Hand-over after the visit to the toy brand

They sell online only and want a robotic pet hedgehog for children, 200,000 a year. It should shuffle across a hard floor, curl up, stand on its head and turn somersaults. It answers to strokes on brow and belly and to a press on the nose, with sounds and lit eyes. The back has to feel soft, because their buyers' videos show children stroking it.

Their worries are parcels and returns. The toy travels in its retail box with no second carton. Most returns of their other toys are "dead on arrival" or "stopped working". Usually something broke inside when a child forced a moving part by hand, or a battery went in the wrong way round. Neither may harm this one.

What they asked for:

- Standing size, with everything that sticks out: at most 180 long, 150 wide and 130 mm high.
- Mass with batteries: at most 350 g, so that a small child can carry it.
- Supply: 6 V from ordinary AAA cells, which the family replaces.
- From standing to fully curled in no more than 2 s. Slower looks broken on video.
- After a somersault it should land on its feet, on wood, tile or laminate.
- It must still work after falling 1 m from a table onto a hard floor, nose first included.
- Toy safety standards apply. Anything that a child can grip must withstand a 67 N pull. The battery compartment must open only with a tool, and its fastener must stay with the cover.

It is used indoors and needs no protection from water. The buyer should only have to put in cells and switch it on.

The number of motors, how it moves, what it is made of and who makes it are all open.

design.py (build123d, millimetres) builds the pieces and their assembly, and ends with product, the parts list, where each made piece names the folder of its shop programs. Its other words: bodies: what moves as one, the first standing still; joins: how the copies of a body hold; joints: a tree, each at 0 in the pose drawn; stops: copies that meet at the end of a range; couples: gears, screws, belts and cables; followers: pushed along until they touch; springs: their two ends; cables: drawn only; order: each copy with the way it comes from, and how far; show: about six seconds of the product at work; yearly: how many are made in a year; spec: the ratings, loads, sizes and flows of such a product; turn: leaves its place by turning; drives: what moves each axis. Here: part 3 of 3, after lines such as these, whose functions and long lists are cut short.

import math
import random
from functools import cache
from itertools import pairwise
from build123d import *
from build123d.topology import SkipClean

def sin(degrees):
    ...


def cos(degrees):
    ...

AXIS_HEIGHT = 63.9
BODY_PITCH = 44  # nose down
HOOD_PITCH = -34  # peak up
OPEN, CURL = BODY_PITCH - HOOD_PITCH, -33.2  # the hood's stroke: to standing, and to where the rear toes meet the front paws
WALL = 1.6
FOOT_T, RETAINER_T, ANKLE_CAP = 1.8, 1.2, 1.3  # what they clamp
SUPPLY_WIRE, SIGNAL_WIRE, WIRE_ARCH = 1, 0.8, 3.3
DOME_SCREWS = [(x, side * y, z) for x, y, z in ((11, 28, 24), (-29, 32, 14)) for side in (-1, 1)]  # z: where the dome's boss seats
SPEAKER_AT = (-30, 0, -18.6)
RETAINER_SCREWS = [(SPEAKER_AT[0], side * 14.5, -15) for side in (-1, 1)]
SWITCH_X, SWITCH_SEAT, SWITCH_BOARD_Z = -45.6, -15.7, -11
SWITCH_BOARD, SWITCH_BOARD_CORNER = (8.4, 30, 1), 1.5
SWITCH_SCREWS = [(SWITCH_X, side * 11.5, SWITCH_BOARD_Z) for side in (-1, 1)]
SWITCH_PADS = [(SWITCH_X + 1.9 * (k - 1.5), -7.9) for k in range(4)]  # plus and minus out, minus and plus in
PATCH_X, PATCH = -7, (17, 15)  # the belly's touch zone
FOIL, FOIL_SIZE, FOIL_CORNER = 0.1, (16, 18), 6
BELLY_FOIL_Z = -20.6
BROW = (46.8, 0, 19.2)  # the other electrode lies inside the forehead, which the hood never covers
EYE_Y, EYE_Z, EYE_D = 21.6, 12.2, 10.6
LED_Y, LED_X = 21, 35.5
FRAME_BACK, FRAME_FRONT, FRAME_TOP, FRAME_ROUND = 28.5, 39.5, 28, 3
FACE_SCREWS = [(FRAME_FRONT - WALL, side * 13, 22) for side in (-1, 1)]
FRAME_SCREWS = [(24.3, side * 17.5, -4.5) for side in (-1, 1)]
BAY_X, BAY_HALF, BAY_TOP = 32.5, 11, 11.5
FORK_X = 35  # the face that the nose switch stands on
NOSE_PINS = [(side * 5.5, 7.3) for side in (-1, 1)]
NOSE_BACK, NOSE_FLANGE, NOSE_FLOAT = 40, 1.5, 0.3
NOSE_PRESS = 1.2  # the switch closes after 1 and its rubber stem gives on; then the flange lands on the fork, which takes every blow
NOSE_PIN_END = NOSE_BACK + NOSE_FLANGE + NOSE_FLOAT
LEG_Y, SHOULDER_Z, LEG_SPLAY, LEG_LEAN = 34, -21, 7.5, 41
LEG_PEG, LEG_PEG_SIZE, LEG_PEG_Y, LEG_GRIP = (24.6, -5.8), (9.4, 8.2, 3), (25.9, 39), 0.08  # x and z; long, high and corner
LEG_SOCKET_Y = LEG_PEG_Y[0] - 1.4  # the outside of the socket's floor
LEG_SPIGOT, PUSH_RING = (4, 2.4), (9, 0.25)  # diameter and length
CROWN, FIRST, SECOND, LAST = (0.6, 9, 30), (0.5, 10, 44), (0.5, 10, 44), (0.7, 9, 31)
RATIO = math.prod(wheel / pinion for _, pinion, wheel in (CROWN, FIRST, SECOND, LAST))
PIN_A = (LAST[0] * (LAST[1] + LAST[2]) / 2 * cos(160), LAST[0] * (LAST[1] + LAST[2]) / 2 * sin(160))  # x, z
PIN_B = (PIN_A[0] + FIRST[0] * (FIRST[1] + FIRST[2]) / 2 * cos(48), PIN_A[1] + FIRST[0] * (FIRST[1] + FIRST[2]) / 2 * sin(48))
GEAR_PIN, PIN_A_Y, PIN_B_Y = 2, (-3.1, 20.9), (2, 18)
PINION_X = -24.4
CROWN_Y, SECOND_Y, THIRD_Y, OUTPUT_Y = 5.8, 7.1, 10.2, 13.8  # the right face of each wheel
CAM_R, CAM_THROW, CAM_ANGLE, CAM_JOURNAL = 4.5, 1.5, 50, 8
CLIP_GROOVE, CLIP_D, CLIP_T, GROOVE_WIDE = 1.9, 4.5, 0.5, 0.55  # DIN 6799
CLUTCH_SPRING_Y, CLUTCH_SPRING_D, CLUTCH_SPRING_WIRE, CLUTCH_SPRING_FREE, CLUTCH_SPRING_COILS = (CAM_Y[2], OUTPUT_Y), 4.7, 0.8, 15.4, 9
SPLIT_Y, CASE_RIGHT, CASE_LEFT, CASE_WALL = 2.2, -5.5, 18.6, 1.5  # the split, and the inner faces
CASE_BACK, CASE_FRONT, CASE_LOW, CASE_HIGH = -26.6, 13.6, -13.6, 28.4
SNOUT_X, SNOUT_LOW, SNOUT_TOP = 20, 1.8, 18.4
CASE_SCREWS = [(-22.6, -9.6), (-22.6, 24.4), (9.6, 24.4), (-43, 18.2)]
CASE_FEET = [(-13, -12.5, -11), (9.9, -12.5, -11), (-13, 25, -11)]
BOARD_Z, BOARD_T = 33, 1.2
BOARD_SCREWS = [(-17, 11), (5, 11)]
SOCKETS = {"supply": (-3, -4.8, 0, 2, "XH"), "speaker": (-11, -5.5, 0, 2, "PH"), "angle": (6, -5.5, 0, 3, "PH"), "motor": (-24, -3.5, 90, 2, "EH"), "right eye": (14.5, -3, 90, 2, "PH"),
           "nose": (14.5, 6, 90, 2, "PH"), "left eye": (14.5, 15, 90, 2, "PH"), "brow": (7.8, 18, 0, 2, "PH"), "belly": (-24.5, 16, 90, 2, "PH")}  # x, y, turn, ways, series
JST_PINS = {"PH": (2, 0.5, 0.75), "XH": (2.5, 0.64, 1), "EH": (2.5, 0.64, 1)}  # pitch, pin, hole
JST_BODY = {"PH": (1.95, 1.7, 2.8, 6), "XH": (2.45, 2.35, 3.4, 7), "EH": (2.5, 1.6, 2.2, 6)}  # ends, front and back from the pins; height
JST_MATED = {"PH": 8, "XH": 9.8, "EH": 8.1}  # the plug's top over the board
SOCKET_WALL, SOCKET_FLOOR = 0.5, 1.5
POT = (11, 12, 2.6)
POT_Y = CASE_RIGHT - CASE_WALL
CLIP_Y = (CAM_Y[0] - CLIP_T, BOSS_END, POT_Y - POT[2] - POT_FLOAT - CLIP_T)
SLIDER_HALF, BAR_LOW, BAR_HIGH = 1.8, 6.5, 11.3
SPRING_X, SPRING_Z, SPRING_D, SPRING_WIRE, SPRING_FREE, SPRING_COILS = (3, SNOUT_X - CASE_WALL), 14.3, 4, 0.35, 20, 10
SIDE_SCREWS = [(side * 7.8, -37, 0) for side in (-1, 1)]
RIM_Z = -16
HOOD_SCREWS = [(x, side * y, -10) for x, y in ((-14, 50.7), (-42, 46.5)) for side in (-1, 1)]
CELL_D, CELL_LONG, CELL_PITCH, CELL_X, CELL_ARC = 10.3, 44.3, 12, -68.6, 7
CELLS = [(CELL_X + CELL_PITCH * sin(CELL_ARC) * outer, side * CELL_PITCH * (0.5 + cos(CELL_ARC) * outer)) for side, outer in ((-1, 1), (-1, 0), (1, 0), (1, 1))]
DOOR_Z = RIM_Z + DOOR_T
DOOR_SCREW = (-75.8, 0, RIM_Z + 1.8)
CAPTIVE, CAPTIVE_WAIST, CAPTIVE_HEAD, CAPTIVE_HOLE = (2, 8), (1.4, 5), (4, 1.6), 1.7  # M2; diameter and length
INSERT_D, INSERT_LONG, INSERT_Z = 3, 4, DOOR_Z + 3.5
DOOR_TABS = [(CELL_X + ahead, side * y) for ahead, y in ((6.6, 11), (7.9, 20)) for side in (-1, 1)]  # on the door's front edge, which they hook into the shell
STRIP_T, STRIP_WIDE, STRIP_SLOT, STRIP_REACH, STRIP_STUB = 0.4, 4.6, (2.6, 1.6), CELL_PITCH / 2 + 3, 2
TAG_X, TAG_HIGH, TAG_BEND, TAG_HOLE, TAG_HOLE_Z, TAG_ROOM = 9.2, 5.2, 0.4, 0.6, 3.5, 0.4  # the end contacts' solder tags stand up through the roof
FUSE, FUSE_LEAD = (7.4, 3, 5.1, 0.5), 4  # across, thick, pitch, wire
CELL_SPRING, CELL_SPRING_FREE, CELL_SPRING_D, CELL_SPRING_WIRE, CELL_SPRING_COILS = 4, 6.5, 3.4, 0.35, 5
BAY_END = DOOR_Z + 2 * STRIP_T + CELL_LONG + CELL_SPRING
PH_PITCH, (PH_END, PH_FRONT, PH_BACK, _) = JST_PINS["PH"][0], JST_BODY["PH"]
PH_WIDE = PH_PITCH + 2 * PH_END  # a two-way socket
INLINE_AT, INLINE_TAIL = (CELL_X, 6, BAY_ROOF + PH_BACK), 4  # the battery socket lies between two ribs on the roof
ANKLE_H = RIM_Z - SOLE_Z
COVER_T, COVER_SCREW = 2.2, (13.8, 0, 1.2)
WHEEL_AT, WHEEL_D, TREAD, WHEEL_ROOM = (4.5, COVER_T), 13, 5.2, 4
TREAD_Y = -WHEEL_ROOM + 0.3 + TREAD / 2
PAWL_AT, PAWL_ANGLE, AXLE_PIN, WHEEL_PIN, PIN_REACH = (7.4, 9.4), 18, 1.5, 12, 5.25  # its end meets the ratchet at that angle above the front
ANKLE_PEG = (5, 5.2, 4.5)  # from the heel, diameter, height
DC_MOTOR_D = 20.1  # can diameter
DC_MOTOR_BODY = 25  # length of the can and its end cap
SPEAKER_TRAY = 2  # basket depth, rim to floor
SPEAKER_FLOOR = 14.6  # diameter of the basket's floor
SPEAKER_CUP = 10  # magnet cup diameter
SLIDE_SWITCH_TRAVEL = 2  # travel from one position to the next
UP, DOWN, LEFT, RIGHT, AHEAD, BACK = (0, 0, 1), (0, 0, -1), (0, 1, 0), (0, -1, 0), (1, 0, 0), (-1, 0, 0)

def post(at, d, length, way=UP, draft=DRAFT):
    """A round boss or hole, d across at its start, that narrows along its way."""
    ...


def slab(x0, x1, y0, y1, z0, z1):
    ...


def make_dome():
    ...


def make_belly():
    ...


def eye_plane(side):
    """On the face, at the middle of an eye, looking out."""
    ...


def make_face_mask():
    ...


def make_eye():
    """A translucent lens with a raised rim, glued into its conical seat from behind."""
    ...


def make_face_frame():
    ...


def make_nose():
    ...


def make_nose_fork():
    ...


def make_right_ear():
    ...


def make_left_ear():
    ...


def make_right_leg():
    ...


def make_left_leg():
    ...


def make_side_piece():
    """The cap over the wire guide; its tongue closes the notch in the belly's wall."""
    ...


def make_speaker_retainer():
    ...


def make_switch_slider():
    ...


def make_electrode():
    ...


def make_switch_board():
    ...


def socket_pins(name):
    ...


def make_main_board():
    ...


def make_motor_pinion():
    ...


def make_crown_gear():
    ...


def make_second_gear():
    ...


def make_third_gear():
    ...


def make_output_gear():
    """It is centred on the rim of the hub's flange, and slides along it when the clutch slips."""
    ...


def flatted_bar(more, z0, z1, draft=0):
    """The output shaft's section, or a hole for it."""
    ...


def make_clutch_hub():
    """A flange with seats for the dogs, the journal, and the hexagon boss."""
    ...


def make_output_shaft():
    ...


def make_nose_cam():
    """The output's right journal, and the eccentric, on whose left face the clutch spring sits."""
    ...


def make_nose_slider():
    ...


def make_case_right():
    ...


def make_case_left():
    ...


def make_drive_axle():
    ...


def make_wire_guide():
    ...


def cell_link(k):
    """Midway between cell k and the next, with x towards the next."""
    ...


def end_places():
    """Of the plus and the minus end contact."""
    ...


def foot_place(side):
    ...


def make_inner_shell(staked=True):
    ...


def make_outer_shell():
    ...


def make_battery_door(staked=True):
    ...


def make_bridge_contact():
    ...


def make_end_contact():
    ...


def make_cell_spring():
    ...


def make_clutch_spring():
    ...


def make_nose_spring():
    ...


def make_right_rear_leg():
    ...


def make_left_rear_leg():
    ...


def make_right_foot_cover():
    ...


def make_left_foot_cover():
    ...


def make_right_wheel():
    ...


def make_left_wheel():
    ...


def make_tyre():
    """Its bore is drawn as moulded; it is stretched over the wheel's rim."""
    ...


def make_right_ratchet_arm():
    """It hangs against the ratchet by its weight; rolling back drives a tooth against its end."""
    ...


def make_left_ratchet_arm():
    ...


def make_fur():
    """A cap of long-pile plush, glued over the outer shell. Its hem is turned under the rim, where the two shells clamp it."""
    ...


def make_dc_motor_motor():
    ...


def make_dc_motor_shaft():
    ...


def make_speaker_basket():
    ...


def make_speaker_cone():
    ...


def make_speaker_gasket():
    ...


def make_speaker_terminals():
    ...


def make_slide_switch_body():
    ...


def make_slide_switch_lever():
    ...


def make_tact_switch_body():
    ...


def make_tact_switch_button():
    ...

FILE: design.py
def tapping_screw(d, length, washer=0):
    with BuildPart() as screw:
        with BuildSketch(Plane.XZ):
            collar = [(washer / 2, 0), (washer / 2, 0.5), (0.95 * d, 0.5)] if washer else [(0.95 * d, 0)]
            Polygon((0, -length), (0.1 * d, -length), (d / 2, 0.8 * d - length), (d / 2, 0), *collar, (0.95 * d, 0.48 * d), (0.65 * d, 0.83 * d), (0, 0.83 * d), align=None)
        revolve(axis=Axis.Z)
        with Locations((0, 0, 0.83 * d)):  # cross recess
            Box(d, 0.22 * d, d, mode=Mode.SUBTRACT)
            Box(0.22 * d, d, d, mode=Mode.SUBTRACT)
    return screw.part


def dowel_pin(d, length):
    with BuildPart() as pin:
        Cylinder(d / 2, length, align=(Align.CENTER, Align.CENTER, Align.MIN))
        chamfer(pin.edges().filter_by(GeomType.CIRCLE), d / 10)
    return pin.part


def make_shaft_clip():
    with BuildPart() as clip:
        with BuildSketch():
            Circle(CLIP_D / 2)
            Circle(CLIP_GROOVE / 2, mode=Mode.SUBTRACT)
            Rectangle(CLIP_D, 0.86 * CLIP_GROOVE, align=(Align.MIN, Align.CENTER), mode=Mode.SUBTRACT)
        extrude(amount=CLIP_T)
    return clip.part


def make_push_on_ring():
    """Its teeth bite into the spigot; drawn flat"""
    with BuildPart() as ring:
        with BuildSketch():
            Circle(PUSH_RING[0] / 2)
            Circle(LEG_SPIGOT[0] / 2 - 0.03, mode=Mode.SUBTRACT)
            with PolarLocations(LEG_SPIGOT[0] / 2, 6):
                SlotOverall(2.2, 0.7, mode=Mode.SUBTRACT)
        extrude(amount=PUSH_RING[1])
    return ring.part


def make_fuse():
    """Lying flat, with the end of one lead at the origin."""
    d, thick, pitch, wire = FUSE
    with BuildPart() as fuse:
        with Locations((pitch / 2, FUSE_LEAD + d / 2, 0)):
            Box(d, d, thick)
        fillet(fuse.edges(), thick / 2 - 0.2)
        add([post((x, 0, 0), wire, FUSE_LEAD + 2, LEFT, 0) for x in (0, pitch)])
    return fuse.part


def make_cell():
    with BuildPart() as cell:
        Cylinder(CELL_D / 2, CELL_LONG - 1.2, align=(Align.CENTER, Align.CENTER, Align.MIN))
        fillet(cell.edges().filter_by(GeomType.CIRCLE), 0.5)
        Cylinder(1.85, CELL_LONG, align=(Align.CENTER, Align.CENTER, Align.MIN))
        fillet(cell.edges().sort_by(Axis.Z)[-1], 0.3)
    return cell.part


def make_led():
    with BuildPart() as led:
        Cylinder(1.5, 5.15, align=(Align.CENTER, Align.CENTER, Align.MIN))
        fillet(led.edges().sort_by(Axis.Z)[-1], 1.45)
        Cylinder(1.9, 1, align=(Align.CENTER, Align.CENTER, Align.MIN))
        with Locations((-1.25, 0, -2), (1.25, 0, -2)):
            Box(0.5, 0.5, 4)
    return led.part


def make_potentiometer_body():
    wide, high, thick = POT
    with BuildPart() as body:
        with BuildSketch():
            RectangleRounded(wide, high, 1)
            Circle(3.05, mode=Mode.SUBTRACT)
        extrude(amount=thick)
        with Locations(*[(x, -high / 2 - 1.5, thick / 2 - 0.5) for x in (-2.5, 0, 2.5)]):
            Box(0.9, 3, 0.3)
    return body.part


def make_potentiometer_rotor():
    with BuildPart() as rotor:
        Cylinder(3, POT[2] - 0.1, align=(Align.CENTER, Align.CENTER, Align.MIN))
        add(flatted_bar(-0.02, -1, 5), mode=Mode.SUBTRACT)
    return rotor.part


def jst_socket(ways, series):
    """Upright, its pins along x."""
    (pitch, pin, _), (end, front, back, high) = JST_PINS[series], JST_BODY[series]
    half, wall = (ways - 1) * pitch / 2 + end, SOCKET_WALL
    with BuildPart() as socket:
        add(slab(-half, half, -back, front, 0, high))
        add(slab(wall - half, half - wall, wall - back, front - wall, SOCKET_FLOOR, high), mode=Mode.SUBTRACT)
        add(slab(-0.6, 0.6, 0, front, 2, high), mode=Mode.SUBTRACT)  # keyway
        with GridLocations(pitch, 0, ways, 1):
            Box(pin, pin, 3.2, align=(Align.CENTER, Align.CENTER, Align.MAX))
    return socket.part


def jst_plug(ways, series):
    (end, front, back, _), top = JST_BODY[series], JST_MATED[series]
    half, grip, slip = (ways - 1) * JST_PINS[series][0] / 2 + end, SOCKET_WALL - 0.01, SOCKET_WALL + 0.05
    with BuildPart() as plug:
        add(slab(grip - half, half - grip, slip - back, front - slip, SOCKET_FLOOR, top))
        add(slab(0.05 - half, half - 0.05, 0.05 - back, front - 0.05, top - 0.8, top))
        add(slab(-0.5, 0.5, 0, front, 2.5, top - 0.5))  # key
    return plug.part


def make_inline_socket():
    """PH 2.0 receptacle for wires, which enter its tail."""
    with BuildPart() as socket:
        add(jst_socket(2, "PH"))
        add(slab(-PH_WIDE / 2, PH_WIDE / 2, -PH_BACK, PH_FRONT, -INLINE_TAIL, 0))
    return socket.part


def make_captive_screw():
    (d, length), (waist, free), (head, high) = CAPTIVE, CAPTIVE_WAIST, CAPTIVE_HEAD
    with BuildPart() as screw:
        with BuildSketch(Plane.XZ):
            Polygon((0, -length), (d / 2 - 0.2, -length), (d / 2, 0.2 - length), (d / 2, -free), (waist / 2, -free), (waist / 2, 0), (head / 2, 0), (head / 2, high - 0.6), (head / 2 - 0.7, high), (0, high), align=None)
        revolve(axis=Axis.Z)
        with Locations((0, 0, high)):  # cross recess
            Box(d, 0.22 * d, d, mode=Mode.SUBTRACT)
            Box(0.22 * d, d, d, mode=Mode.SUBTRACT)
    return screw.part


def make_insert():
    with BuildPart() as insert:
        Cylinder(INSERT_D / 2, INSERT_LONG, align=(Align.CENTER, Align.CENTER, Align.MAX))
        Cylinder(CAPTIVE[0] / 2, 3 * INSERT_LONG, mode=Mode.SUBTRACT)
    return insert.part


def make_short_screw():
    return tapping_screw(2, 6)


def make_shell_screw():
    return tapping_screw(2, 8)


def make_case_screw():
    return tapping_screw(2, 14)


def make_foot_screw():
    return tapping_screw(1.4, 4)


def make_washer_screw():
    return tapping_screw(2, 6, washer=5.4)


def make_long_gear_pin():
    return dowel_pin(GEAR_PIN, PIN_A_Y[1] - PIN_A_Y[0])


def make_short_gear_pin():
    return dowel_pin(GEAR_PIN, PIN_B_Y[1] - PIN_B_Y[0])


def make_wheel_pin():
    return dowel_pin(AXLE_PIN, WHEEL_PIN)


def make_pair_socket():
    return jst_socket(2, "PH")


def make_pair_plug():
    return jst_plug(2, "PH")


def make_triple_socket():
    return jst_socket(3, "PH")


def make_triple_plug():
    return jst_plug(3, "PH")


def make_supply_socket():
    return jst_socket(2, "XH")


def make_supply_plug():
    return jst_plug(2, "XH")


def make_motor_socket():
    return jst_socket(2, "EH")


def make_motor_plug():
    return jst_plug(2, "EH")


# ---------------------------------------------------------------- where the pieces stand

BODY = Location((0, 0, AXIS_HEIGHT), (0, BODY_PITCH, 0))
HOOD = Location((0, 0, AXIS_HEIGHT), (0, HOOD_PITCH, 0))
RIGHT_FOOT, LEFT_FOOT = HOOD * foot_place(-1), HOOD * foot_place(1)
BOARD_TOP = BOARD_Z + BOARD_T
MOTOR_AT = (CASE_BACK, SPLIT_Y, PIN_A[1])
CELL_SPRING_Z = [BAY_END - STRIP_T - CELL_SPRING if k % 2 else DOOR_Z + STRIP_T for k in range(len(CELLS))]  # at each cell's minus end
SWITCH_OFF = -SLIDE_SWITCH_TRAVEL / 2


def facing(at, way, x_dir=None):
    return Location(Plane(at, x_dir=x_dir, z_dir=way))


def screwed(at, way, through=0):
    """A screw that goes in along way; its head bears so far before the point."""
    return facing(Vector(at) - Vector(way) * through, -Vector(way))


def on_pin(pin, y, turn=0):
    return facing((pin[0], y, pin[1]), LEFT, AHEAD) * Rot(0, 0, turn)


def meshed(turn, pin, other_pin, stage):
    """The turn of a pinion whose teeth lie in the gaps of the wheel."""
    line = -math.degrees(math.atan2(other_pin[1] - pin[1], other_pin[0] - pin[0]))
    return line + 180 - (180 - (line - turn) * stage[2]) / stage[1]


def in_socket(name):
    x, y, turn, *_ = SOCKETS[name]
    return BODY * Location((x, y, BOARD_TOP), turn)

THIRD_TURN = meshed(-OPEN, (0, 0), PIN_A, LAST)
SECOND_TURN = meshed(THIRD_TURN, PIN_A, PIN_B, SECOND)
CROWN_TURN = meshed(SECOND_TURN, PIN_B, PIN_A, FIRST)
FUSE_PLACE = end_places()[0] * Pos(TAG_X + STRIP_T + 0.6, 0, STRIP_T + TAG_HOLE_Z) * Rot(0, 0, 90)
INLINE_PLACE = facing(INLINE_AT, RIGHT, AHEAD)
PAIR_SOCKETS = [name for name in SOCKETS if SOCKETS[name][3:] == (2, "PH")]

if __name__ == "__main__":
    eye, led, electrode, cell, cell_spring = make_eye(), make_led(), make_electrode(), make_cell(), make_cell_spring()
    bridge_contact, end_contact, wheel_pin = make_bridge_contact(), make_end_contact(), make_wheel_pin()
    short_screw, shell_screw, case_screw, foot_screw, washer_screw = make_short_screw(), make_shell_screw(), make_case_screw(), make_foot_screw(), make_washer_screw()
    pair_socket, pair_plug, shaft_clip, push_on_ring, tyre = make_pair_socket(), make_pair_plug(), make_shaft_clip(), make_push_on_ring(), make_tyre()
    speaker, motor = BODY * facing(SPEAKER_AT, DOWN, LEFT), BODY * facing(MOTOR_AT, AHEAD, UP)
    power_switch, nose_switch = BODY * facing((SWITCH_X, 0, SWITCH_BOARD_Z), DOWN, LEFT), BODY * facing((FORK_X, 0, 0), AHEAD, LEFT)
    high = BAY_END - STRIP_T
    assembly = Compound(children=[
        BODY * make_belly(),  # Belly-1
        BODY * make_dome(),  # Dome-1
        BODY * make_face_mask(),  # Face-1
        BODY * make_face_frame(),  # Face frame-1
        *[BODY * Location(eye_plane(side)) * eye for side in (-1, 1)],  # Eye
        *[BODY * facing((LED_X, side * LED_Y, EYE_Z), AHEAD, UP) * led for side in (-1, 1)],  # Eye LED
        BODY * make_right_ear(),  # Right ear-1
        BODY * make_left_ear(),  # Left ear-1
        BODY * Rot(0, -LEG_LEAN, 0) * make_right_leg(),  # Right front leg-1
        BODY * Rot(0, -LEG_LEAN, 0) * make_left_leg(),  # Left front leg-1
        *[BODY * facing((LEG_PEG[0], side * (LEG_SOCKET_Y + 0.05), LEG_PEG[1]), (0, -side, 0), UP) * push_on_ring for side in (-1, 1)],  # Leg ring
        BODY * make_nose(),  # Nose-1
        BODY * make_nose_fork(),  # Nose fork-1
        nose_switch * make_tact_switch_body(),  # Nose switch-1
        nose_switch * make_tact_switch_button(),  # Nose switch button-1
        BODY * make_nose_slider(),  # Nose slider-1
        BODY * facing((SPRING_X[0], 0, SPRING_Z), AHEAD) * make_nose_spring(),  # Nose spring-1
        BODY * make_case_right(),  # Right gear case-1
        BODY * make_case_left(),  # Left gear case-1
        motor * make_dc_motor_motor(),  # Motor-1
        motor * make_dc_motor_shaft(),  # Motor shaft-1
        BODY * facing((PINION_X, *MOTOR_AT[1:]), AHEAD, LEFT) * Rot(0, 0, CROWN_TURN * CROWN[2] / CROWN[1]) * make_motor_pinion(),  # Motor pinion-1
        BODY * on_pin(PIN_A, PIN_A_Y[0]) * make_long_gear_pin(),  # Long gear pin-1
        BODY * on_pin(PIN_B, PIN_B_Y[0]) * make_short_gear_pin(),  # Short gear pin-1
        BODY * on_pin(PIN_A, CROWN_Y, CROWN_TURN) * make_crown_gear(),  # Crown gear-1
        BODY * on_pin(PIN_B, SECOND_Y, SECOND_TURN) * make_second_gear(),  # Second gear-1
        BODY * on_pin(PIN_A, THIRD_Y, THIRD_TURN) * make_third_gear(),  # Third gear-1
        HOOD * on_pin((0, 0), OUTPUT_Y) * make_output_gear(),  # Output gear-1
        HOOD * on_pin((0, 0), OUTPUT_Y) * make_clutch_hub(),  # Clutch hub-1
        HOOD * on_pin((0, 0), 0) * make_output_shaft(),  # Output shaft-1
        HOOD * on_pin((0, 0), CLUTCH_SPRING_Y[0]) * make_clutch_spring(),  # Clutch spring-1
        *[HOOD * on_pin((0, 0), y) * shaft_clip for y in CLIP_Y],  # Shaft clip
        HOOD * on_pin((0, 0), 0) * make_nose_cam(),  # Nose cam-1
        BODY * facing((0, POT_Y, 0), RIGHT, BACK) * make_potentiometer_body(),  # Potentiometer-1
        HOOD * on_pin((0, 0), POT_Y - POT[2]) * make_potentiometer_rotor(),  # Potentiometer rotor-1
        HOOD * on_pin((0, 0), 0) * make_drive_axle(),  # Drive axle-1
        HOOD * on_pin((0, 0), 0) * make_wire_guide(),  # Wire guide-1
        BODY * make_side_piece(),  # Side piece-1
        speaker * make_speaker_basket(),  # Speaker-1
        speaker * make_speaker_cone(),  # Speaker cone-1
        speaker * make_speaker_gasket(),  # Speaker gasket-1
        speaker * make_speaker_terminals(),  # Speaker terminals-1
        BODY * Location(SPEAKER_AT) * make_speaker_retainer(),  # Speaker retainer-1
        BODY * Location((PATCH_X, 0, BELLY_FOIL_Z)) * electrode,  # Touch electrode-1
        BODY * facing(BROW, BACK, UP) * electrode,  # Touch electrode-2
        BODY * facing((SWITCH_X, 0, SWITCH_BOARD_Z + SWITCH_BOARD[2]), DOWN, AHEAD) * make_switch_board(),  # Switch board-1
        power_switch * make_slide_switch_body(),  # Power switch-1
        power_switch * make_slide_switch_lever(),  # Power switch lever-1
        BODY * Location((SWITCH_X, SWITCH_OFF, SWITCH_SEAT)) * make_switch_slider(),  # Switch slider-1
        BODY * Location((0, 0, BOARD_Z)) * make_main_board(),  # Main board-1
        *[in_socket(name) * pair_socket for name in PAIR_SOCKETS],  # Two-way socket
        *[place * pair_plug for place in [*map(in_socket, PAIR_SOCKETS), HOOD * INLINE_PLACE]],  # Two-way plug
        in_socket("angle") * make_triple_socket(),  # Three-way socket-1
        in_socket("angle") * make_triple_plug(),  # Three-way plug-1
        in_socket("supply") * make_supply_socket(),  # Supply socket-1
        in_socket("supply") * make_supply_plug(),  # Supply plug-1
        in_socket("motor") * make_motor_socket(),  # Motor socket-1
        in_socket("motor") * make_motor_plug(),  # Motor plug-1
        HOOD * make_inner_shell(),  # Inner shell-1
        HOOD * make_outer_shell(),  # Outer shell-1
        HOOD * make_fur(),  # Fur-1
        HOOD * make_battery_door(),  # Battery door-1
        *[HOOD * Pos(0, 0, z) * cell_link(k) * bridge_contact for k, z in enumerate((DOOR_Z, high, DOOR_Z))],  # Bridge contact
        *[HOOD * place * end_contact for place in end_places()],  # End contact
        HOOD * FUSE_PLACE * make_fuse(),  # Fuse-1
        HOOD * INLINE_PLACE * make_inline_socket(),  # Battery socket-1
        HOOD * Pos(*DOOR_SCREW[:2], INSERT_Z + INSERT_LONG) * make_insert(),  # Door insert-1
        *[HOOD * Location((*at, z)) * cell_spring for at, z in zip(CELLS, CELL_SPRING_Z)],  # Cell spring
        *[HOOD * (facing((*at, CELL_SPRING_Z[k]), DOWN) if k % 2 else facing((*at, CELL_SPRING_Z[k] + CELL_SPRING), UP)) * cell for k, at in enumerate(CELLS)],  # Cell
        RIGHT_FOOT * make_right_rear_leg(),  # Right rear leg-1
        LEFT_FOOT * make_left_rear_leg(),  # Left rear leg-1
        RIGHT_FOOT * make_right_foot_cover(),  # Right foot cover-1
        LEFT_FOOT * make_left_foot_cover(),  # Left foot cover-1
        RIGHT_FOOT * Pos(WHEEL_AT[0], 0, WHEEL_AT[1]) * make_right_wheel(),  # Right wheel-1
        LEFT_FOOT * Pos(WHEEL_AT[0], 0, WHEEL_AT[1]) * make_left_wheel(),  # Left wheel-1
        *[foot * on_pin(WHEEL_AT, y) * tyre for foot, y in ((RIGHT_FOOT, TREAD_Y), (LEFT_FOOT, -TREAD_Y))],  # Tyre
        RIGHT_FOOT * Pos(PAWL_AT[0], 0, PAWL_AT[1]) * make_right_ratchet_arm(),  # Right ratchet arm-1
        LEFT_FOOT * Pos(PAWL_AT[0], 0, PAWL_AT[1]) * make_left_ratchet_arm(),  # Left ratchet arm-1
        *[foot * on_pin(WHEEL_AT, -WHEEL_PIN / 2) * wheel_pin for foot in (RIGHT_FOOT, LEFT_FOOT)],  # Wheel pin
        *[BODY * screwed(at, AHEAD) * short_screw for at in FACE_SCREWS],  # Face screw
        *[BODY * screwed(at, DOWN, FOOT_T) * short_screw for at in FRAME_SCREWS + CASE_FEET],  # Mounting screw
        *[BODY * screwed(at, DOWN, RETAINER_T) * short_screw for at in RETAINER_SCREWS],  # Retainer screw
        *[BODY * screwed(at, DOWN, SWITCH_BOARD[2]) * short_screw for at in SWITCH_SCREWS],  # Switch board screw
        *[BODY * screwed(at, DOWN, WALL) * short_screw for at in SIDE_SCREWS],  # Side piece screw
        HOOD * screwed(DOOR_SCREW, UP) * make_captive_screw(),  # Door screw-1
        *[BODY * screwed(at, UP, WALL) * shell_screw for at in DOME_SCREWS],  # Dome screw
        *[HOOD * screwed(at, UP) * shell_screw for at in HOOD_SCREWS],  # Hood screw
        *[BODY * screwed((x, POT_Y, z), LEFT) * case_screw for x, z in CASE_SCREWS],  # Gear case screw
        *[foot * screwed(COVER_SCREW, UP) * foot_screw for foot in (RIGHT_FOOT, LEFT_FOOT)],  # Foot screw
        *[BODY * screwed((*at, BOARD_TOP), DOWN) * washer_screw for at in BOARD_SCREWS],  # Board screw
        *[BODY * screwed((NOSE_PIN_END, *at), BACK) * washer_screw for at in NOSE_PINS],  # Nose screw
        *[foot * screwed((ANKLE_PEG[0], 0, ANKLE_H + ANKLE_PEG[2]), DOWN, ANKLE_CAP) * washer_screw for foot in (RIGHT_FOOT, LEFT_FOOT)],  # Leg screw
    ])


# ---------------------------------------------------------------- the product

def spot(frame, *point):
    return [round(v, 3) for v in (frame * Pos(*point)).position]


def way(frame, direction):
    return [round(v, 5) for v in (frame * Pos(direction)).position - frame.position]


def copies(name, *numbers):
    return [f"{name}-{k}" for k in numbers]


def made(name, material, finish, **more):
    return {name: {"folder": name.lower().replace(" ", "_"), "material": material, "finish": finish, **more}}


def bought(name, sold_as, material=None, finish="zinc steel", grams=None, **more):
    return {name: {"bought": sold_as, "finish": finish, **({"material": material, "grams": grams} if material else {}), **more}}


def put(names, frame, direction, travel):
    return {"put": [names] if isinstance(names, str) else names, "from": way(frame, direction), "travel": travel}


def gear_joint(name, pin):
    return {"name": name, "type": "hinge", "on": "body", "moves": name, "at": spot(BODY, pin[0], THIRD_Y, pin[1]), "axis": LEFT}


def lead(colour, d, points, hood_points=(), fork_points=()):
    """A wire through points of the hood or of the nose fork, then of the body."""
    route = [("hood", spot(HOOD, *p)) for p in hood_points] + [("nose slider", spot(BODY, *p)) for p in fork_points] + [("body", spot(BODY, *p)) for p in points]
    steps = [(Vector(b) - Vector(a)).normalized() for (_, a), (_, b) in pairwise(route)]
    ways = [(a + b).normalized() for a, b in zip(steps[:1] + steps, steps + steps[-1:])]
    return {"d": d, "finish": f"{colour} plastic", "through": [[body, at, [round(v, 3) for v in along]] for (body, at), along in zip(route, ways)]}


def into_plug(name, k, side):
    """The end of a wire that rises beside the board and arches over into way k of a plug."""
    (x, y), top = socket_pins(name)[k], BOARD_TOP + JST_MATED[SOCKETS[name][4]]
    return [(x + side[0] * WIRE_ARCH * (1 + cos(a)), y + side[1] * WIRE_ARCH * (1 + cos(a)), top + 0.5 + WIRE_ARCH * sin(a)) for a in (-20, 30, 90, 150, 180)] + [(x, y, top)]


def into_pad(k):
    return [(*SWITCH_PADS[k], SWITCH_BOARD_Z + SWITCH_BOARD[2] + up) for up in (3, 0)]


def through_pivot(k, x, z):
    """A supply wire's way from the battery plug, between the shells, and into the wire guide."""
    pin = CELL_X + (0.5 - k) * PH_PITCH
    over = [(pin, INLINE_AT[1] - JST_MATED["PH"], INLINE_AT[2]), (pin, -4.5, INLINE_AT[2] + 0.4), (pin + 2.5, -10, 43), (-60 - k, -18, 43 + k), (-52.5, -27, 38 + 2 * k)]
    return [*over, (-38, -39.5, z + 8), (-25, -45.6, z + 3), (-14, -47.5, z), (x - 4, -49, z - 6), (x, -50.8, 9), (x, -50.8, 5), (x, -49.6, 1.6), (x, -46, 0), (x, -40, 0)]


def into_tail(k):
    """The end of a wire that enters way k of the battery socket."""
    return [(CELL_X + (0.5 - k) * PH_PITCH, INLINE_AT[1] + INLINE_TAIL + out, INLINE_AT[2]) for out in (2, 0)]


MAGENTA, PINK, CREAM, WHITE = "#e03c98 plastic", "#f0a0cc plastic", "#ece4c8 plastic", "white plastic"
ACETAL = "acetal (POM)"
MOTOR_NAME, SPEAKER_NAME = "small brushed DC motor 130, 6 V, 12500 rpm, knurled shaft", "small loudspeaker 20 x 4, 32 ohm, 0.25 W"
SWITCH_NAME, BUTTON_NAME = "slide switch SPDT, 8.5 x 3.7, 2 mm travel, lever 2", "long-travel tactile switch 6 x 6 x 5 with rubber stem, closes at 1 mm, surface mount, 1.6 N"
POT_NAME = "hollow-shaft rotary position potentiometer 11 x 12, 10 kOhm"
WASHER_SCREW = dict(sold_as="washer-head tapping screw 2 x 6", material="steel", grams=0.3, threads=[{"male": True, "d": 2, "pitch": -0.9, "from": [0, 0, 0], "to": [0, 0, -6]}])
BOARD_SOCKETS, BOARD_PLUGS = ([*copies(f"Two-way {part}", *range(1, len(PAIR_SOCKETS) + 1)), f"Three-way {part}-1", f"Supply {part}-1", f"Motor {part}-1"] for part in ("socket", "plug"))
BATTERY_PLUG = f"Two-way plug-{len(PAIR_SOCKETS) + 1}"
FEET = (("Right", RIGHT_FOOT, 1), ("Left", LEFT_FOOT, 2))
MOTOR_TAB = CASE_BACK - DC_MOTOR_BODY - 2.3, DC_MOTOR_D * 0.33
SPEAKER_TAB = SPEAKER_AT[0] - (SPEAKER_FLOOR + SPEAKER_CUP) / 4, SPEAKER_AT[2] + SPEAKER_TRAY + 1.3
NOSE_STROKE = [CAM_THROW * (cos(CAM_ANGLE + OPEN - angle) - cos(CAM_ANGLE + OPEN)) for angle in (CURL, OPEN)]
RATIO_SPEED = 12500 * 6 / RATIO  # degrees a second, without load

product = {
    "name": "Tumbling robotic pet hedgehog",
    "yearly": 200000,
    "pieces": {
        **made("Belly", "ABS", MAGENTA), **made("Dome", "ABS", MAGENTA), **made("Face", "ABS", PINK), **made("Face frame", "ABS", "grey plastic"),
        **made("Eye", "PC", "#a6d84a plastic"), **made("Right ear", "ABS", PINK), **made("Left ear", "ABS", PINK),
        **made("Right front leg", "ABS", PINK), **made("Left front leg", "ABS", PINK), **made("Nose", "ABS", MAGENTA),
        **made("Nose fork", ACETAL, WHITE), **made("Nose slider", ACETAL, WHITE), **made("Nose cam", ACETAL, WHITE), **made("Nose spring", "spring steel", "steel"),
        **made("Right gear case", "ABS", CREAM), **made("Left gear case", "ABS", CREAM),
        **made("Motor pinion", "PA6", WHITE), **made("Crown gear", ACETAL, WHITE), **made("Second gear", "PA6", WHITE), **made("Third gear", ACETAL, WHITE),
        **made("Output gear", "PA6", WHITE), **made("Clutch hub", ACETAL, WHITE), **made("Clutch spring", "spring steel", "steel"), **made("Output shaft", "free-cutting steel 11SMnPb30", "steel"),
        **made("Drive axle", ACETAL, WHITE), **made("Wire guide", ACETAL, WHITE), **made("Side piece", "ABS", MAGENTA),
        **made("Speaker retainer", "ABS", MAGENTA), **made("Switch slider", "ABS", MAGENTA), **made("Touch electrode", "copper", "copper"),
        **made("Main board", "FR4", "green"), **made("Switch board", "FR4", "green"),
        **made("Inner shell", "ABS", MAGENTA, set=True), **made("Outer shell", "ABS", MAGENTA), **made("Fur", "fabric", "#ee4f9f fabric"), **made("Battery door", "ABS", MAGENTA, set=True),
        **made("Bridge contact", "steel DC01", "nickel"), **made("End contact", "steel DC01", "nickel"), **made("Cell spring", "spring steel", "nickel"), **made("Tyre", "TPE", "black rubber"),
        **{name: entry for hand, _, _ in FEET for piece in (("rear leg", "ABS", PINK), ("foot cover", "ABS", PINK), ("wheel", ACETAL, "black plastic"), ("ratchet arm", ACETAL, WHITE))
           for name, entry in made(f"{hand} {piece[0]}", *piece[1:]).items()},
        **bought("Motor", MOTOR_NAME, "steel", grams=16.6), **bought("Motor shaft", MOTOR_NAME, "steel", "steel", 0.27),
        **bought("Potentiometer", POT_NAME, "pa6", "black plastic", 0.4), **bought("Potentiometer rotor", POT_NAME, "pom", WHITE, 0.07),
        **bought("Speaker", SPEAKER_NAME, "zinc steel", grams=2.4), **bought("Speaker cone", SPEAKER_NAME, "paper or polyester film", "black", 0.08, flexible=True),
        **bought("Speaker gasket", SPEAKER_NAME, "grey board", "grey", 0.04), **bought("Speaker terminals", SPEAKER_NAME, "epoxy board with solder pads", "green", 0.01),
        **bought("Power switch", SWITCH_NAME, "zinc steel", grams=0.24), **bought("Power switch lever", SWITCH_NAME, "pom", "black plastic", 0.04),
        **bought("Nose switch", BUTTON_NAME, "pa6", "black plastic", 0.25), **bought("Nose switch button", BUTTON_NAME, "silicone", "grey rubber", 0.034),
        **bought("Two-way socket", "JST PH header B2B-PH-K", "pa6", WHITE, 0.1), **bought("Two-way plug", "JST PH housing PHR-2 with crimp contacts", "pa6", WHITE, 0.1),
        **bought("Three-way socket", "JST PH header B3B-PH-K", "pa6", "yellow plastic", 0.15), **bought("Three-way plug", "JST PH housing PHR-3 with crimp contacts", "pa6", WHITE, 0.15),
        **bought("Supply socket", "JST XH header B2B-XH-A", "pa6", WHITE, 0.2), **bought("Supply plug", "JST XH housing XHP-2 with crimp contacts", "pa6", WHITE, 0.2),
        **bought("Motor socket", "JST EH header B2B-EH-A", "pa6", WHITE, 0.15), **bought("Motor plug", "JST EH housing EHR-2 with crimp contacts", "pa6", WHITE, 0.15),
        **bought("Eye LED", "LED 3", finish="green plastic"), **bought("Cell", "CELL AAA", "steel", "black paint", 11.5),
        **bought("Fuse", "resettable PTC fuse, radial, 0.4 A hold, 0.8 A trip, 60 V", "epoxy", "yellow plastic", 0.3), **bought("Battery socket", "PH 2.0 wire receptacle, 2 ways, with crimp pins", "pa6", WHITE, 0.2),
        **bought("Door screw", "captive pan-head screw M2 x 8, waisted, 3 of thread", "steel", grams=0.25,
                 threads=[{"male": True, "d": CAPTIVE[0], "pitch": 0.4, "from": [0, 0, -CAPTIVE_WAIST[1]], "to": [0, 0, -CAPTIVE[1]]}]), **bought("Door insert", "INSERT M2x4", finish="brass"),
        **bought("Shaft clip", "DIN6799 1.9", finish="blackened steel"), **bought("Leg ring", "push-on retaining ring 4 mm, 9 x 0.25", "spring steel", "blackened steel", 0.09),
        **bought("Long gear pin", "ISO2338 2x24", finish="steel"), **bought("Short gear pin", "ISO2338 2x16", finish="steel"), **bought("Wheel pin", "ISO2338 1.5x12", finish="steel"),
        **{f"{name} screw": {"bought": "TAPPING 2x6"} for name in ("Face", "Mounting", "Retainer", "Switch board", "Side piece")},
        **bought("Dome screw", "TAPPING 2x8"), **bought("Hood screw", "TAPPING 2x8"), **bought("Gear case screw", "TAPPING 2x14"), **bought("Foot screw", "TAPPING 1.4x4"),
        **bought("Board screw", **WASHER_SCREW), **bought("Nose screw", **WASHER_SCREW), **bought("Leg screw", **WASHER_SCREW),
    },
    "bodies": {
        "body": ["Belly-1"],
        "hood": ["Inner shell-1", "Outer shell-1", "Fur-1", "Battery door-1", "Door screw-1", "Drive axle-1", "Wire guide-1", "Output shaft-1", "Output gear-1", "Clutch hub-1", "Nose cam-1",
                 "Clutch spring-1", *copies("Shaft clip", 1, 2, 3), "Fuse-1", "Battery socket-1", BATTERY_PLUG, "Door insert-1",
                 "Potentiometer rotor-1", *copies("Hood screw", 1, 2, 3, 4), *copies("Cell", 1, 2, 3, 4), *copies("Cell spring", 1, 2, 3, 4), *copies("Bridge contact", 1, 2, 3), *copies("End contact", 1, 2),
                 *(name for hand, _, k in FEET for name in (f"{hand} rear leg-1", f"{hand} foot cover-1", f"Wheel pin-{k}", f"Foot screw-{k}", f"Leg screw-{k}"))],
        "third gear": ["Third gear-1"], "second gear": ["Second gear-1"], "crown gear": ["Crown gear-1"], "motor": ["Motor shaft-1", "Motor pinion-1"],
        "nose slider": ["Nose slider-1", "Nose fork-1", "Nose switch-1", *copies("Nose screw", 1, 2)], "nose": ["Nose-1", "Nose switch button-1"],
        "power switch": ["Power switch lever-1", "Switch slider-1"],
        **{f"{hand.lower()} wheel": [f"{hand} wheel-1", f"Tyre-{k}"] for hand, _, k in FEET}, **{f"{hand.lower()} ratchet arm": [f"{hand} ratchet arm-1"] for hand, _, _ in FEET},
    },
    # Gear pins, cam, potentiometer rotor, nose switch and sliders are keyed or shut in: their light press only takes out the rattle.
    "joins": [
        *([f"Eye-{k}", "Face-1", "glue"] for k in (1, 2)), *([f"Eye LED-{k}", "Face frame-1", "glue"] for k in (1, 2)),
        *([f"{hand} ear-1", "Dome-1", "glue"] for hand, _, _ in FEET), *([f"{hand} front leg-1", "Belly-1", "press"] for hand, _, _ in FEET),
        *([f"Leg ring-{k}", f"{hand} front leg-1", "press"] for hand, _, k in FEET), *([f"Tyre-{k}", f"{hand} wheel-1", "press"] for hand, _, k in FEET),
        ["Nose switch-1", "Nose fork-1", "press"], ["Nose slider-1", "Nose fork-1", "press"], ["Motor pinion-1", "Motor shaft-1", "press"],
        ["Long gear pin-1", "Right gear case-1", "press"], ["Short gear pin-1", "Right gear case-1", "press"],
        *([f"Wheel pin-{k}", f"{hand} rear leg-1", "press"] for hand, _, k in FEET),
        *([name, "Output shaft-1", "press"] for name in ("Nose cam-1", "Potentiometer rotor-1")),
        ["Touch electrode-1", "Belly-1", "glue"], ["Touch electrode-2", "Face-1", "glue"], ["Fur-1", "Outer shell-1", "glue"],
        ["Power switch-1", "Switch board-1", "solder"], ["Switch slider-1", "Power switch lever-1", "press"],
        *([socket, "Main board-1", "solder"] for socket in BOARD_SOCKETS), *([plug, socket, "press"] for plug, socket in zip(BOARD_PLUGS, BOARD_SOCKETS)),
        [BATTERY_PLUG, "Battery socket-1", "press"], ["Battery socket-1", "Inner shell-1", "press"], ["Door insert-1", "Inner shell-1", "press"],
        *([name, "Battery door-1", "stake"] for name in copies("Bridge contact", 1, 3)), *([name, "Inner shell-1", "stake"] for name in ["Bridge contact-2", *copies("End contact", 1, 2)]),
        *([f"Cell spring-{k}", f"Bridge contact-{k}", "solder"] for k in (1, 2, 3)), ["Cell spring-4", "End contact-2", "solder"], ["Fuse-1", "End contact-1", "solder"],
    ],
    "joints": [
        {"name": "curl", "type": "hinge", "on": "body", "moves": "hood", "at": [0, 0, AXIS_HEIGHT], "axis": LEFT, "range": [CURL, OPEN]},
        gear_joint("third gear", PIN_A), gear_joint("second gear", PIN_B), gear_joint("crown gear", PIN_A),
        {"name": "motor", "type": "hinge", "on": "body", "moves": "motor", "at": spot(BODY, *MOTOR_AT), "axis": way(BODY, AHEAD)},
        {"name": "nose slide", "type": "slide", "on": "body", "moves": "nose slider", "at": spot(BODY, SNOUT_X, 0, BAR_LOW), "axis": way(BODY, AHEAD), "range": NOSE_STROKE},
        {"name": "nose press", "type": "slide", "on": "nose slider", "moves": "nose", "at": spot(BODY, NOSE_BACK, 0, 0), "axis": way(BODY, BACK), "range": [0, NOSE_PRESS]},
        {"name": "power switch", "type": "slide", "on": "body", "moves": "power switch", "at": spot(BODY, SWITCH_X, 0, SWITCH_SEAT), "axis": LEFT, "range": [0, SLIDE_SWITCH_TRAVEL]},
        *({"name": f"{hand.lower()} wheel", "type": "hinge", "on": "hood", "moves": f"{hand.lower()} wheel", "at": spot(foot, WHEEL_AT[0], 0, WHEEL_AT[1]), "axis": LEFT} for hand, foot, _ in FEET),
        *({"name": f"{hand.lower()} ratchet arm", "type": "hinge", "on": "hood", "moves": f"{hand.lower()} ratchet arm", "at": spot(foot, PAWL_AT[0], 0, PAWL_AT[1]), "axis": LEFT, "range": [-10, 1]}
          for hand, foot, _ in FEET),
    ],
    "stops": [{"joint": "curl", "at": OPEN, "between": ["Inner shell-1", "Belly-1"]}, {"joint": "curl", "at": CURL, "between": ["Right foot cover-1", "Right front leg-1"]},
              {"joint": "nose press", "at": NOSE_PRESS, "between": ["Nose-1", "Nose fork-1"]}],
    "couples": [
        {"follows": "third gear", "drive": "curl", "ratio": -LAST[2] / LAST[1], "between": ["Third gear-1", "Output gear-1"]},
        {"follows": "second gear", "drive": "third gear", "ratio": -SECOND[2] / SECOND[1], "between": ["Second gear-1", "Third gear-1"]},
        {"follows": "crown gear", "drive": "second gear", "ratio": -FIRST[2] / FIRST[1], "between": ["Crown gear-1", "Second gear-1"]},
        {"follows": "motor", "drive": "crown gear", "ratio": CROWN[2] / CROWN[1], "between": ["Motor pinion-1", "Crown gear-1"]},
    ],
    "followers": [{"joint": "nose slide", "between": ["Nose slider-1", "Nose cam-1"], "toward": -1},
                  *({"joint": f"{hand.lower()} ratchet arm", "between": [f"{hand} ratchet arm-1", f"{hand} wheel-1"], "toward": 1} for hand, _, _ in FEET)],
    "springs": [{"copy": "Nose spring-1", "from": ["nose slider", spot(BODY, SPRING_X[0], 0, SPRING_Z)], "to": ["body", spot(BODY, SPRING_X[1], 0, SPRING_Z)]},
                {"copy": "Clutch spring-1", "from": ["hood", spot(HOOD, 0, CLUTCH_SPRING_Y[0], 0)], "to": ["hood", spot(HOOD, 0, CLUTCH_SPRING_Y[1], 0)]},
                *({"copy": f"Cell spring-{k + 1}", "from": ["hood", spot(HOOD, *at, z)], "to": ["hood", spot(HOOD, *at, z + CELL_SPRING)]} for k, (at, z) in enumerate(zip(CELLS, CELL_SPRING_Z)))],
    # On AAA cells, behind the fuse, the motor gives 0.68 N mm at its best efficiency and 2.65 N mm at stall; four stages pass 60% of it. The clutch slips at the peak.
    "drives": [{"joint": "curl", "by": ["Motor-1", "Motor shaft-1"], "rated": 0.09, "peak": 0.25, "speed": round(0.75 * RATIO_SPEED)}],
    # The full curl brings the weight 4 ahead of the paws, so the toy settles on paws and nose without any momentum. Opening then lifts the tail into the headstand,
    # and the last 10 deg tip it over: it rolls along the hood and lands on its feet. The controller eases both strokes: 1.2 s to curl, 1 s of rest, 1.5 s to open.
    # 6 V rail: four AAA cells in series with a resettable fuse on the plus contact; 0.25 A running, 0.6 A when the clutch slips, 0.8 A at stall and for a moment at each start.
    #   Red and black run from the battery plug on the bay's roof through the wire guide to the switch board, and on to the supply plug. Behind a MOSFET
    #   that blocks a reversed supply it feeds the H-bridge (1.8 A; red and black pair to the motor) and the regulator.
    # 3.3 V rail: regulator on the main board (250 mA), 25 mA and up to 0.1 A of sound. It feeds the controller, the voice chip (170 s of speech; its bridge output drives
    #   the speaker over the yellow pair), the potentiometer (three wires, to an analogue input), the tilt switch on the board, the eye LEDs (purple and grey, white and grey)
    #   and the nose switch (blue pair, to an input). The brow (white) and belly (orange) electrodes are plugged to touch inputs.
    # The power switch cuts everything. The potentiometer sits behind the clutch, so it reads the hood's true angle after a slip.
    # The controller stops the motor when that angle has stood still for 0.5 s; should it fail to, a stalled motor trips the fuse.
    "cables": [
        lead("red", SUPPLY_WIRE, [(0, -30, -0.8), (-4, -23, -1.5), (-18, -19, -1.5), (-33, -15, -0.5), (-40, -10.5, -2), *into_pad(3)], through_pivot(0, -0.8, 21)),
        lead("black", SUPPLY_WIRE, [(0, -30, 0.8), (-4, -23, 0.5), (-18, -19, 0.5), (-34, -15, 1.5), (-42, -10.5, -0.5), *into_pad(2)], through_pivot(1, 0.8, 24)),
        lead("red", SUPPLY_WIRE, [], [spot(FUSE_PLACE, FUSE[2], 1, 0), (-60.5, -24, 38.6), (-57.5, -24.5, 37), (-55.5, -20, 36.5), (-56, 0, 37), (-58, 13, 39), (-62, 17, 40), (-66.5, 15.5, 40.2), *into_tail(0)]),
        lead("black", SUPPLY_WIRE, [], [spot(end_places()[1], TAG_X, 0, STRIP_T + TAG_HOLE_Z), (-67.6, 18.5, 39.7), (-69.3, 15, 40), *into_tail(1)]),
        *(lead(colour, SUPPLY_WIRE, [*into_pad(k)[::-1], (-46 + 2 * k, -13, 5), (-30 + 2 * k, -17.5, 18 - k), (-10 + 2 * k, -17, 30), *into_plug("supply", k, RIGHT)]) for k, colour in enumerate(("red", "black"))),
        *(lead(colour, SUPPLY_WIRE, [(MOTOR_TAB[0], SPLIT_Y - 1, PIN_A[1] + side * MOTOR_TAB[1]), (MOTOR_TAB[0], -5, PIN_A[1] + side * 6), (-53, -9.5, 6 + side * 6), (-47, -11.5, 16 + side * 3),
                                     (-38, -9.5 + side, 30), *into_plug("motor", k, BACK)]) for k, (colour, side) in enumerate((("red", -1), ("black", 1)))),
        *(lead(colour, SIGNAL_WIRE, [(2.5 * (k - 1), POT_Y - 0.8, POT[1] / 2 + 3), (2.5 * (k - 1), POT_Y - 1.2, 13), (2 * k + 1, -11, 26), *into_plug("angle", k, RIGHT)]) for k, colour in enumerate(("red", "green", "black"))),
        *(lead("yellow", SIGNAL_WIRE, [(SPEAKER_TAB[0], 2 * k - 1, SPEAKER_TAB[1]), (SPEAKER_TAB[0] + k, 2 * k - 2, -12), (-34 + 1.5 * k, -7, -9.5), (-30 + 2 * k, -12.5, -3), (-20 + 2 * k, -13, 22), *into_plug("speaker", k, RIGHT)])
          for k in (0, 1)),
        *(lead(colour, SIGNAL_WIRE, [(LED_X - 4, side * LED_Y, EYE_Z + 2.5 * k - 1.25), (28, side * LED_Y, EYE_Z + 2.5 * k - 1), (23.5 + k, side * (LED_Y - 2), 20 + k), (22, socket_pins(name)[k][1] + side * 3, 34), *into_plug(name, k, AHEAD)])
          for name, side, colours in (("right eye", -1, ("purple", "grey")), ("left eye", 1, ("white", "grey"))) for k, colour in enumerate(colours)),
        *(lead("blue", SIGNAL_WIRE, [(BAY_X - 1, side * 8, 0), (FRAME_BACK, side * 8, 0), (24, side * 8.5, 4), (23, side * 7.5, 20), *into_plug("nose", k, AHEAD)],
               fork_points=[(FORK_X + 0.6, side * 4.4, side * 2.25), (FORK_X + 0.7, side * 6, side * 1.4), (FORK_X - 1, side * 7.8, side * 0.3)]) for k, side in enumerate((-1, 1))),
        lead("white", SIGNAL_WIRE, [(BROW[0] - FOIL, 4, BROW[2] + 4), (44.5, 5, 26), (41, 7, 30.3), (32, 14, 31), (20, 23, 30.5), (10.5, 24.2, 35), *into_plug("brow", 0, LEFT)]),
        lead("orange", SIGNAL_WIRE, [(PATCH_X - 3, 5, BELLY_FOIL_Z + FOIL), (-12.5, 11, -18), (-18, 19, -16), (-21, 23.5, -10), (-23, 24, 8), (-24.5, 23, 28), *into_plug("belly", 0, LEFT)]),
    ],
    "order": [
        {"group": "output", "steps": [{"put": ["Output shaft-1"]}, put("Shaft clip-1", HOOD, BACK, 6), put("Nose cam-1", BODY, LEFT, 35)]},
        {"group": "motor", "steps": [{"put": ["Motor-1", "Motor shaft-1"]}, put("Motor pinion-1", BODY, AHEAD, 12)]},
        {"group": "gearbox", "steps": [
            {"put": ["Right gear case-1"]}, put(["Long gear pin-1", "Short gear pin-1"], BODY, LEFT, 20), put("@output", BODY, LEFT, 35), put("@motor", BODY, LEFT, 25),
            put("Nose slider-1", BODY, LEFT, 30), put("Nose spring-1", BODY, LEFT, 30), put("Crown gear-1", BODY, LEFT, 30), put("Second gear-1", BODY, LEFT, 25), put("Third gear-1", BODY, LEFT, 25),
            put("Clutch spring-1", BODY, LEFT, 30), put("Output gear-1", BODY, LEFT, 20), put("Clutch hub-1", BODY, LEFT, 20), put("Shaft clip-2", HOOD, BACK, 6),
            put("Left gear case-1", BODY, LEFT, 30), put(copies("Gear case screw", 1, 2, 3, 4), BODY, RIGHT, 20),
            put(["Potentiometer-1", "Potentiometer rotor-1"], BODY, RIGHT, 10), put("Shaft clip-3", HOOD, BACK, 6)]},

        {"group": "nose", "steps": [{"put": ["Nose fork-1"]}, put(["Nose switch-1", "Nose switch button-1"], BODY, AHEAD, 12), put("Nose-1", BODY, AHEAD, 10), put(copies("Nose screw", 1, 2), BODY, AHEAD, 25)]},
        {"group": "mask", "steps": [{"put": ["Face-1"]}, *(put(f"Eye-{k}", BODY, tuple(-eye_plane(side).z_dir), 12) for k, side in ((1, -1), (2, 1))), put("Touch electrode-2", BODY, BACK, 20)]},
        {"group": "face", "steps": [{"put": ["Face frame-1"]}, put(copies("Eye LED", 1, 2), BODY, BACK, 15), put("@nose", BODY, AHEAD, 25), put("@mask", BODY, AHEAD, 35), put(copies("Face screw", 1, 2), BODY, BACK, 25)]},
        {"group": "switch", "steps": [{"put": ["Switch board-1"]}, put(["Power switch-1", "Power switch lever-1"], BODY, DOWN, 8), put("Switch slider-1", BODY, DOWN, 6)]},
        {"group": "board", "steps": [{"put": ["Main board-1"]}, put(BOARD_SOCKETS, BODY, UP, 6)]},
        *({"group": f"{hand.lower()} foot", "steps": [{"put": [f"{hand} rear leg-1"]}, put(f"{hand} ratchet arm-1", HOOD, DOWN, 15), put([f"@{hand.lower()} wheel"], HOOD, DOWN, 12),
                                                      put(f"Wheel pin-{k}", HOOD, RIGHT if k == 1 else LEFT, 16), put(f"{hand} foot cover-1", HOOD, DOWN, 12), put(f"Foot screw-{k}", HOOD, DOWN, 8)]} if step else
          {"group": f"{hand.lower()} wheel", "steps": [{"put": [f"{hand} wheel-1"]}, put(f"Tyre-{k}", HOOD, RIGHT if k == 1 else LEFT, 8)]} for hand, _, k in FEET for step in (0, 1)),
        *({"group": f"contact {k}", "steps": [{"put": [strip]}, put(f"Cell spring-{k}", HOOD, UP if k % 2 else DOWN, 5)]} for k, strip in enumerate([*copies("Bridge contact", 1, 2, 3), "End contact-2"], 1)),
        {"group": "inner hood", "steps": [{"put": ["Inner shell-1"]}, *(put(name, HOOD, DOWN, 60) for name in ("End contact-1", "@contact 2", "@contact 4", "@right foot", "@left foot")),
                                          {"put": ["Fuse-1"], "path": [way(HOOD * FUSE_PLACE, (0, 2, 0)), way(HOOD, (0, 0, 10))]}, put("Battery socket-1", HOOD, UP, 10),
                                          put("Door insert-1", HOOD, UP, 50), put(copies("Leg screw", 1, 2), HOOD, UP, 40)]},
        {"group": "outer hood", "steps": [{"put": ["Outer shell-1"]}, put("Fur-1", HOOD, UP, 90)]},
        {"group": "door", "steps": [{"put": ["Battery door-1"]}, put("@contact 1", HOOD, UP, 5), put("@contact 3", HOOD, UP, 5)]},
        {"put": ["Belly-1"]}, put("Right front leg-1", BODY, RIGHT, 20), put("Left front leg-1", BODY, LEFT, 20),
        *({"put": [f"Leg ring-{k}"], "path": [way(BODY, (0, inward * (LEG_SPIGOT[1] + 1), 0)), way(BODY, (0, 0, 30))]} for k, inward in ((1, 1), (2, -1))), put("Touch electrode-1", BODY, UP, 45),
        put(["Speaker-1", "Speaker cone-1", "Speaker gasket-1", "Speaker terminals-1"], BODY, UP, 40), put("Speaker retainer-1", BODY, UP, 40), put(copies("Retainer screw", 1, 2), BODY, UP, 40),
        put("@switch", BODY, UP, 40), put(copies("Switch board screw", 1, 2), BODY, UP, 40), put("@face", BODY, UP, 40), put(copies("Mounting screw", 1, 2), BODY, UP, 45),
        put("@gearbox", BODY, UP, 50), put(copies("Mounting screw", 3, 4, 5), BODY, UP, 50), put("Side piece-1", BODY, UP, 30), put(copies("Side piece screw", 1, 2), BODY, UP, 30),
        put("@board", BODY, UP, 15), put(copies("Board screw", 1, 2), BODY, UP, 20), put(BOARD_PLUGS, BODY, UP, 10),
        put("Dome-1", BODY, UP, 50), put(copies("Dome screw", 1, 2, 3, 4), BODY, DOWN, 50), put("Right ear-1", BODY, RIGHT, 12), put("Left ear-1", BODY, LEFT, 12),
        # The gearbox is first run to the angle at which the hood is held. The body's battery plug passes through the right pivot hole; the guide takes its wires in by the slit.
        put("@inner hood", HOOD, BACK, 80), put("Drive axle-1", HOOD, LEFT, 35), put("Wire guide-1", HOOD, RIGHT, 20),
        {"put": [BATTERY_PLUG], "path": [way(HOOD, (0, -6.5, 0)), way(HOOD, (0, 0, 15))]},
        put("@outer hood", HOOD, UP, 100), put(copies("Hood screw", 1, 2, 3, 4), HOOD, DOWN, 20),
        put(copies("Cell", 1, 2, 3, 4), HOOD, DOWN, 60), {**put("@door", HOOD, (-cos(30), 0, -sin(30)), 20), "turn": {"at": spot(HOOD, DOOR_TABS[-1][0] - 0.4, 0, RIM_Z), "axis": LEFT, "angle": -30}},
        put("Door screw-1", HOOD, DOWN, 12),
    ],
    "show": [{"move": {"power switch": SLIDE_SWITCH_TRAVEL}, "seconds": 0.3}, {"light": True, "seconds": 0.3}, {"move": {"curl": OPEN}, "seconds": 1},
             {"move": {"curl": OPEN - 30, "right wheel": 180, "left wheel": 180}, "seconds": 0.5}, {"move": {"curl": OPEN, "nose press": NOSE_PRESS}, "seconds": 0.5},
             {"move": {"curl": OPEN - 30, "nose press": 0, "right wheel": 360, "left wheel": 360}, "seconds": 0.5}, {"move": {"curl": OPEN}, "seconds": 0.5},
             {"move": {"curl": 0, "right wheel": 945, "left wheel": 945}, "seconds": 1.5}],
    "spec": {"grams": 300, "volts": 6},
}
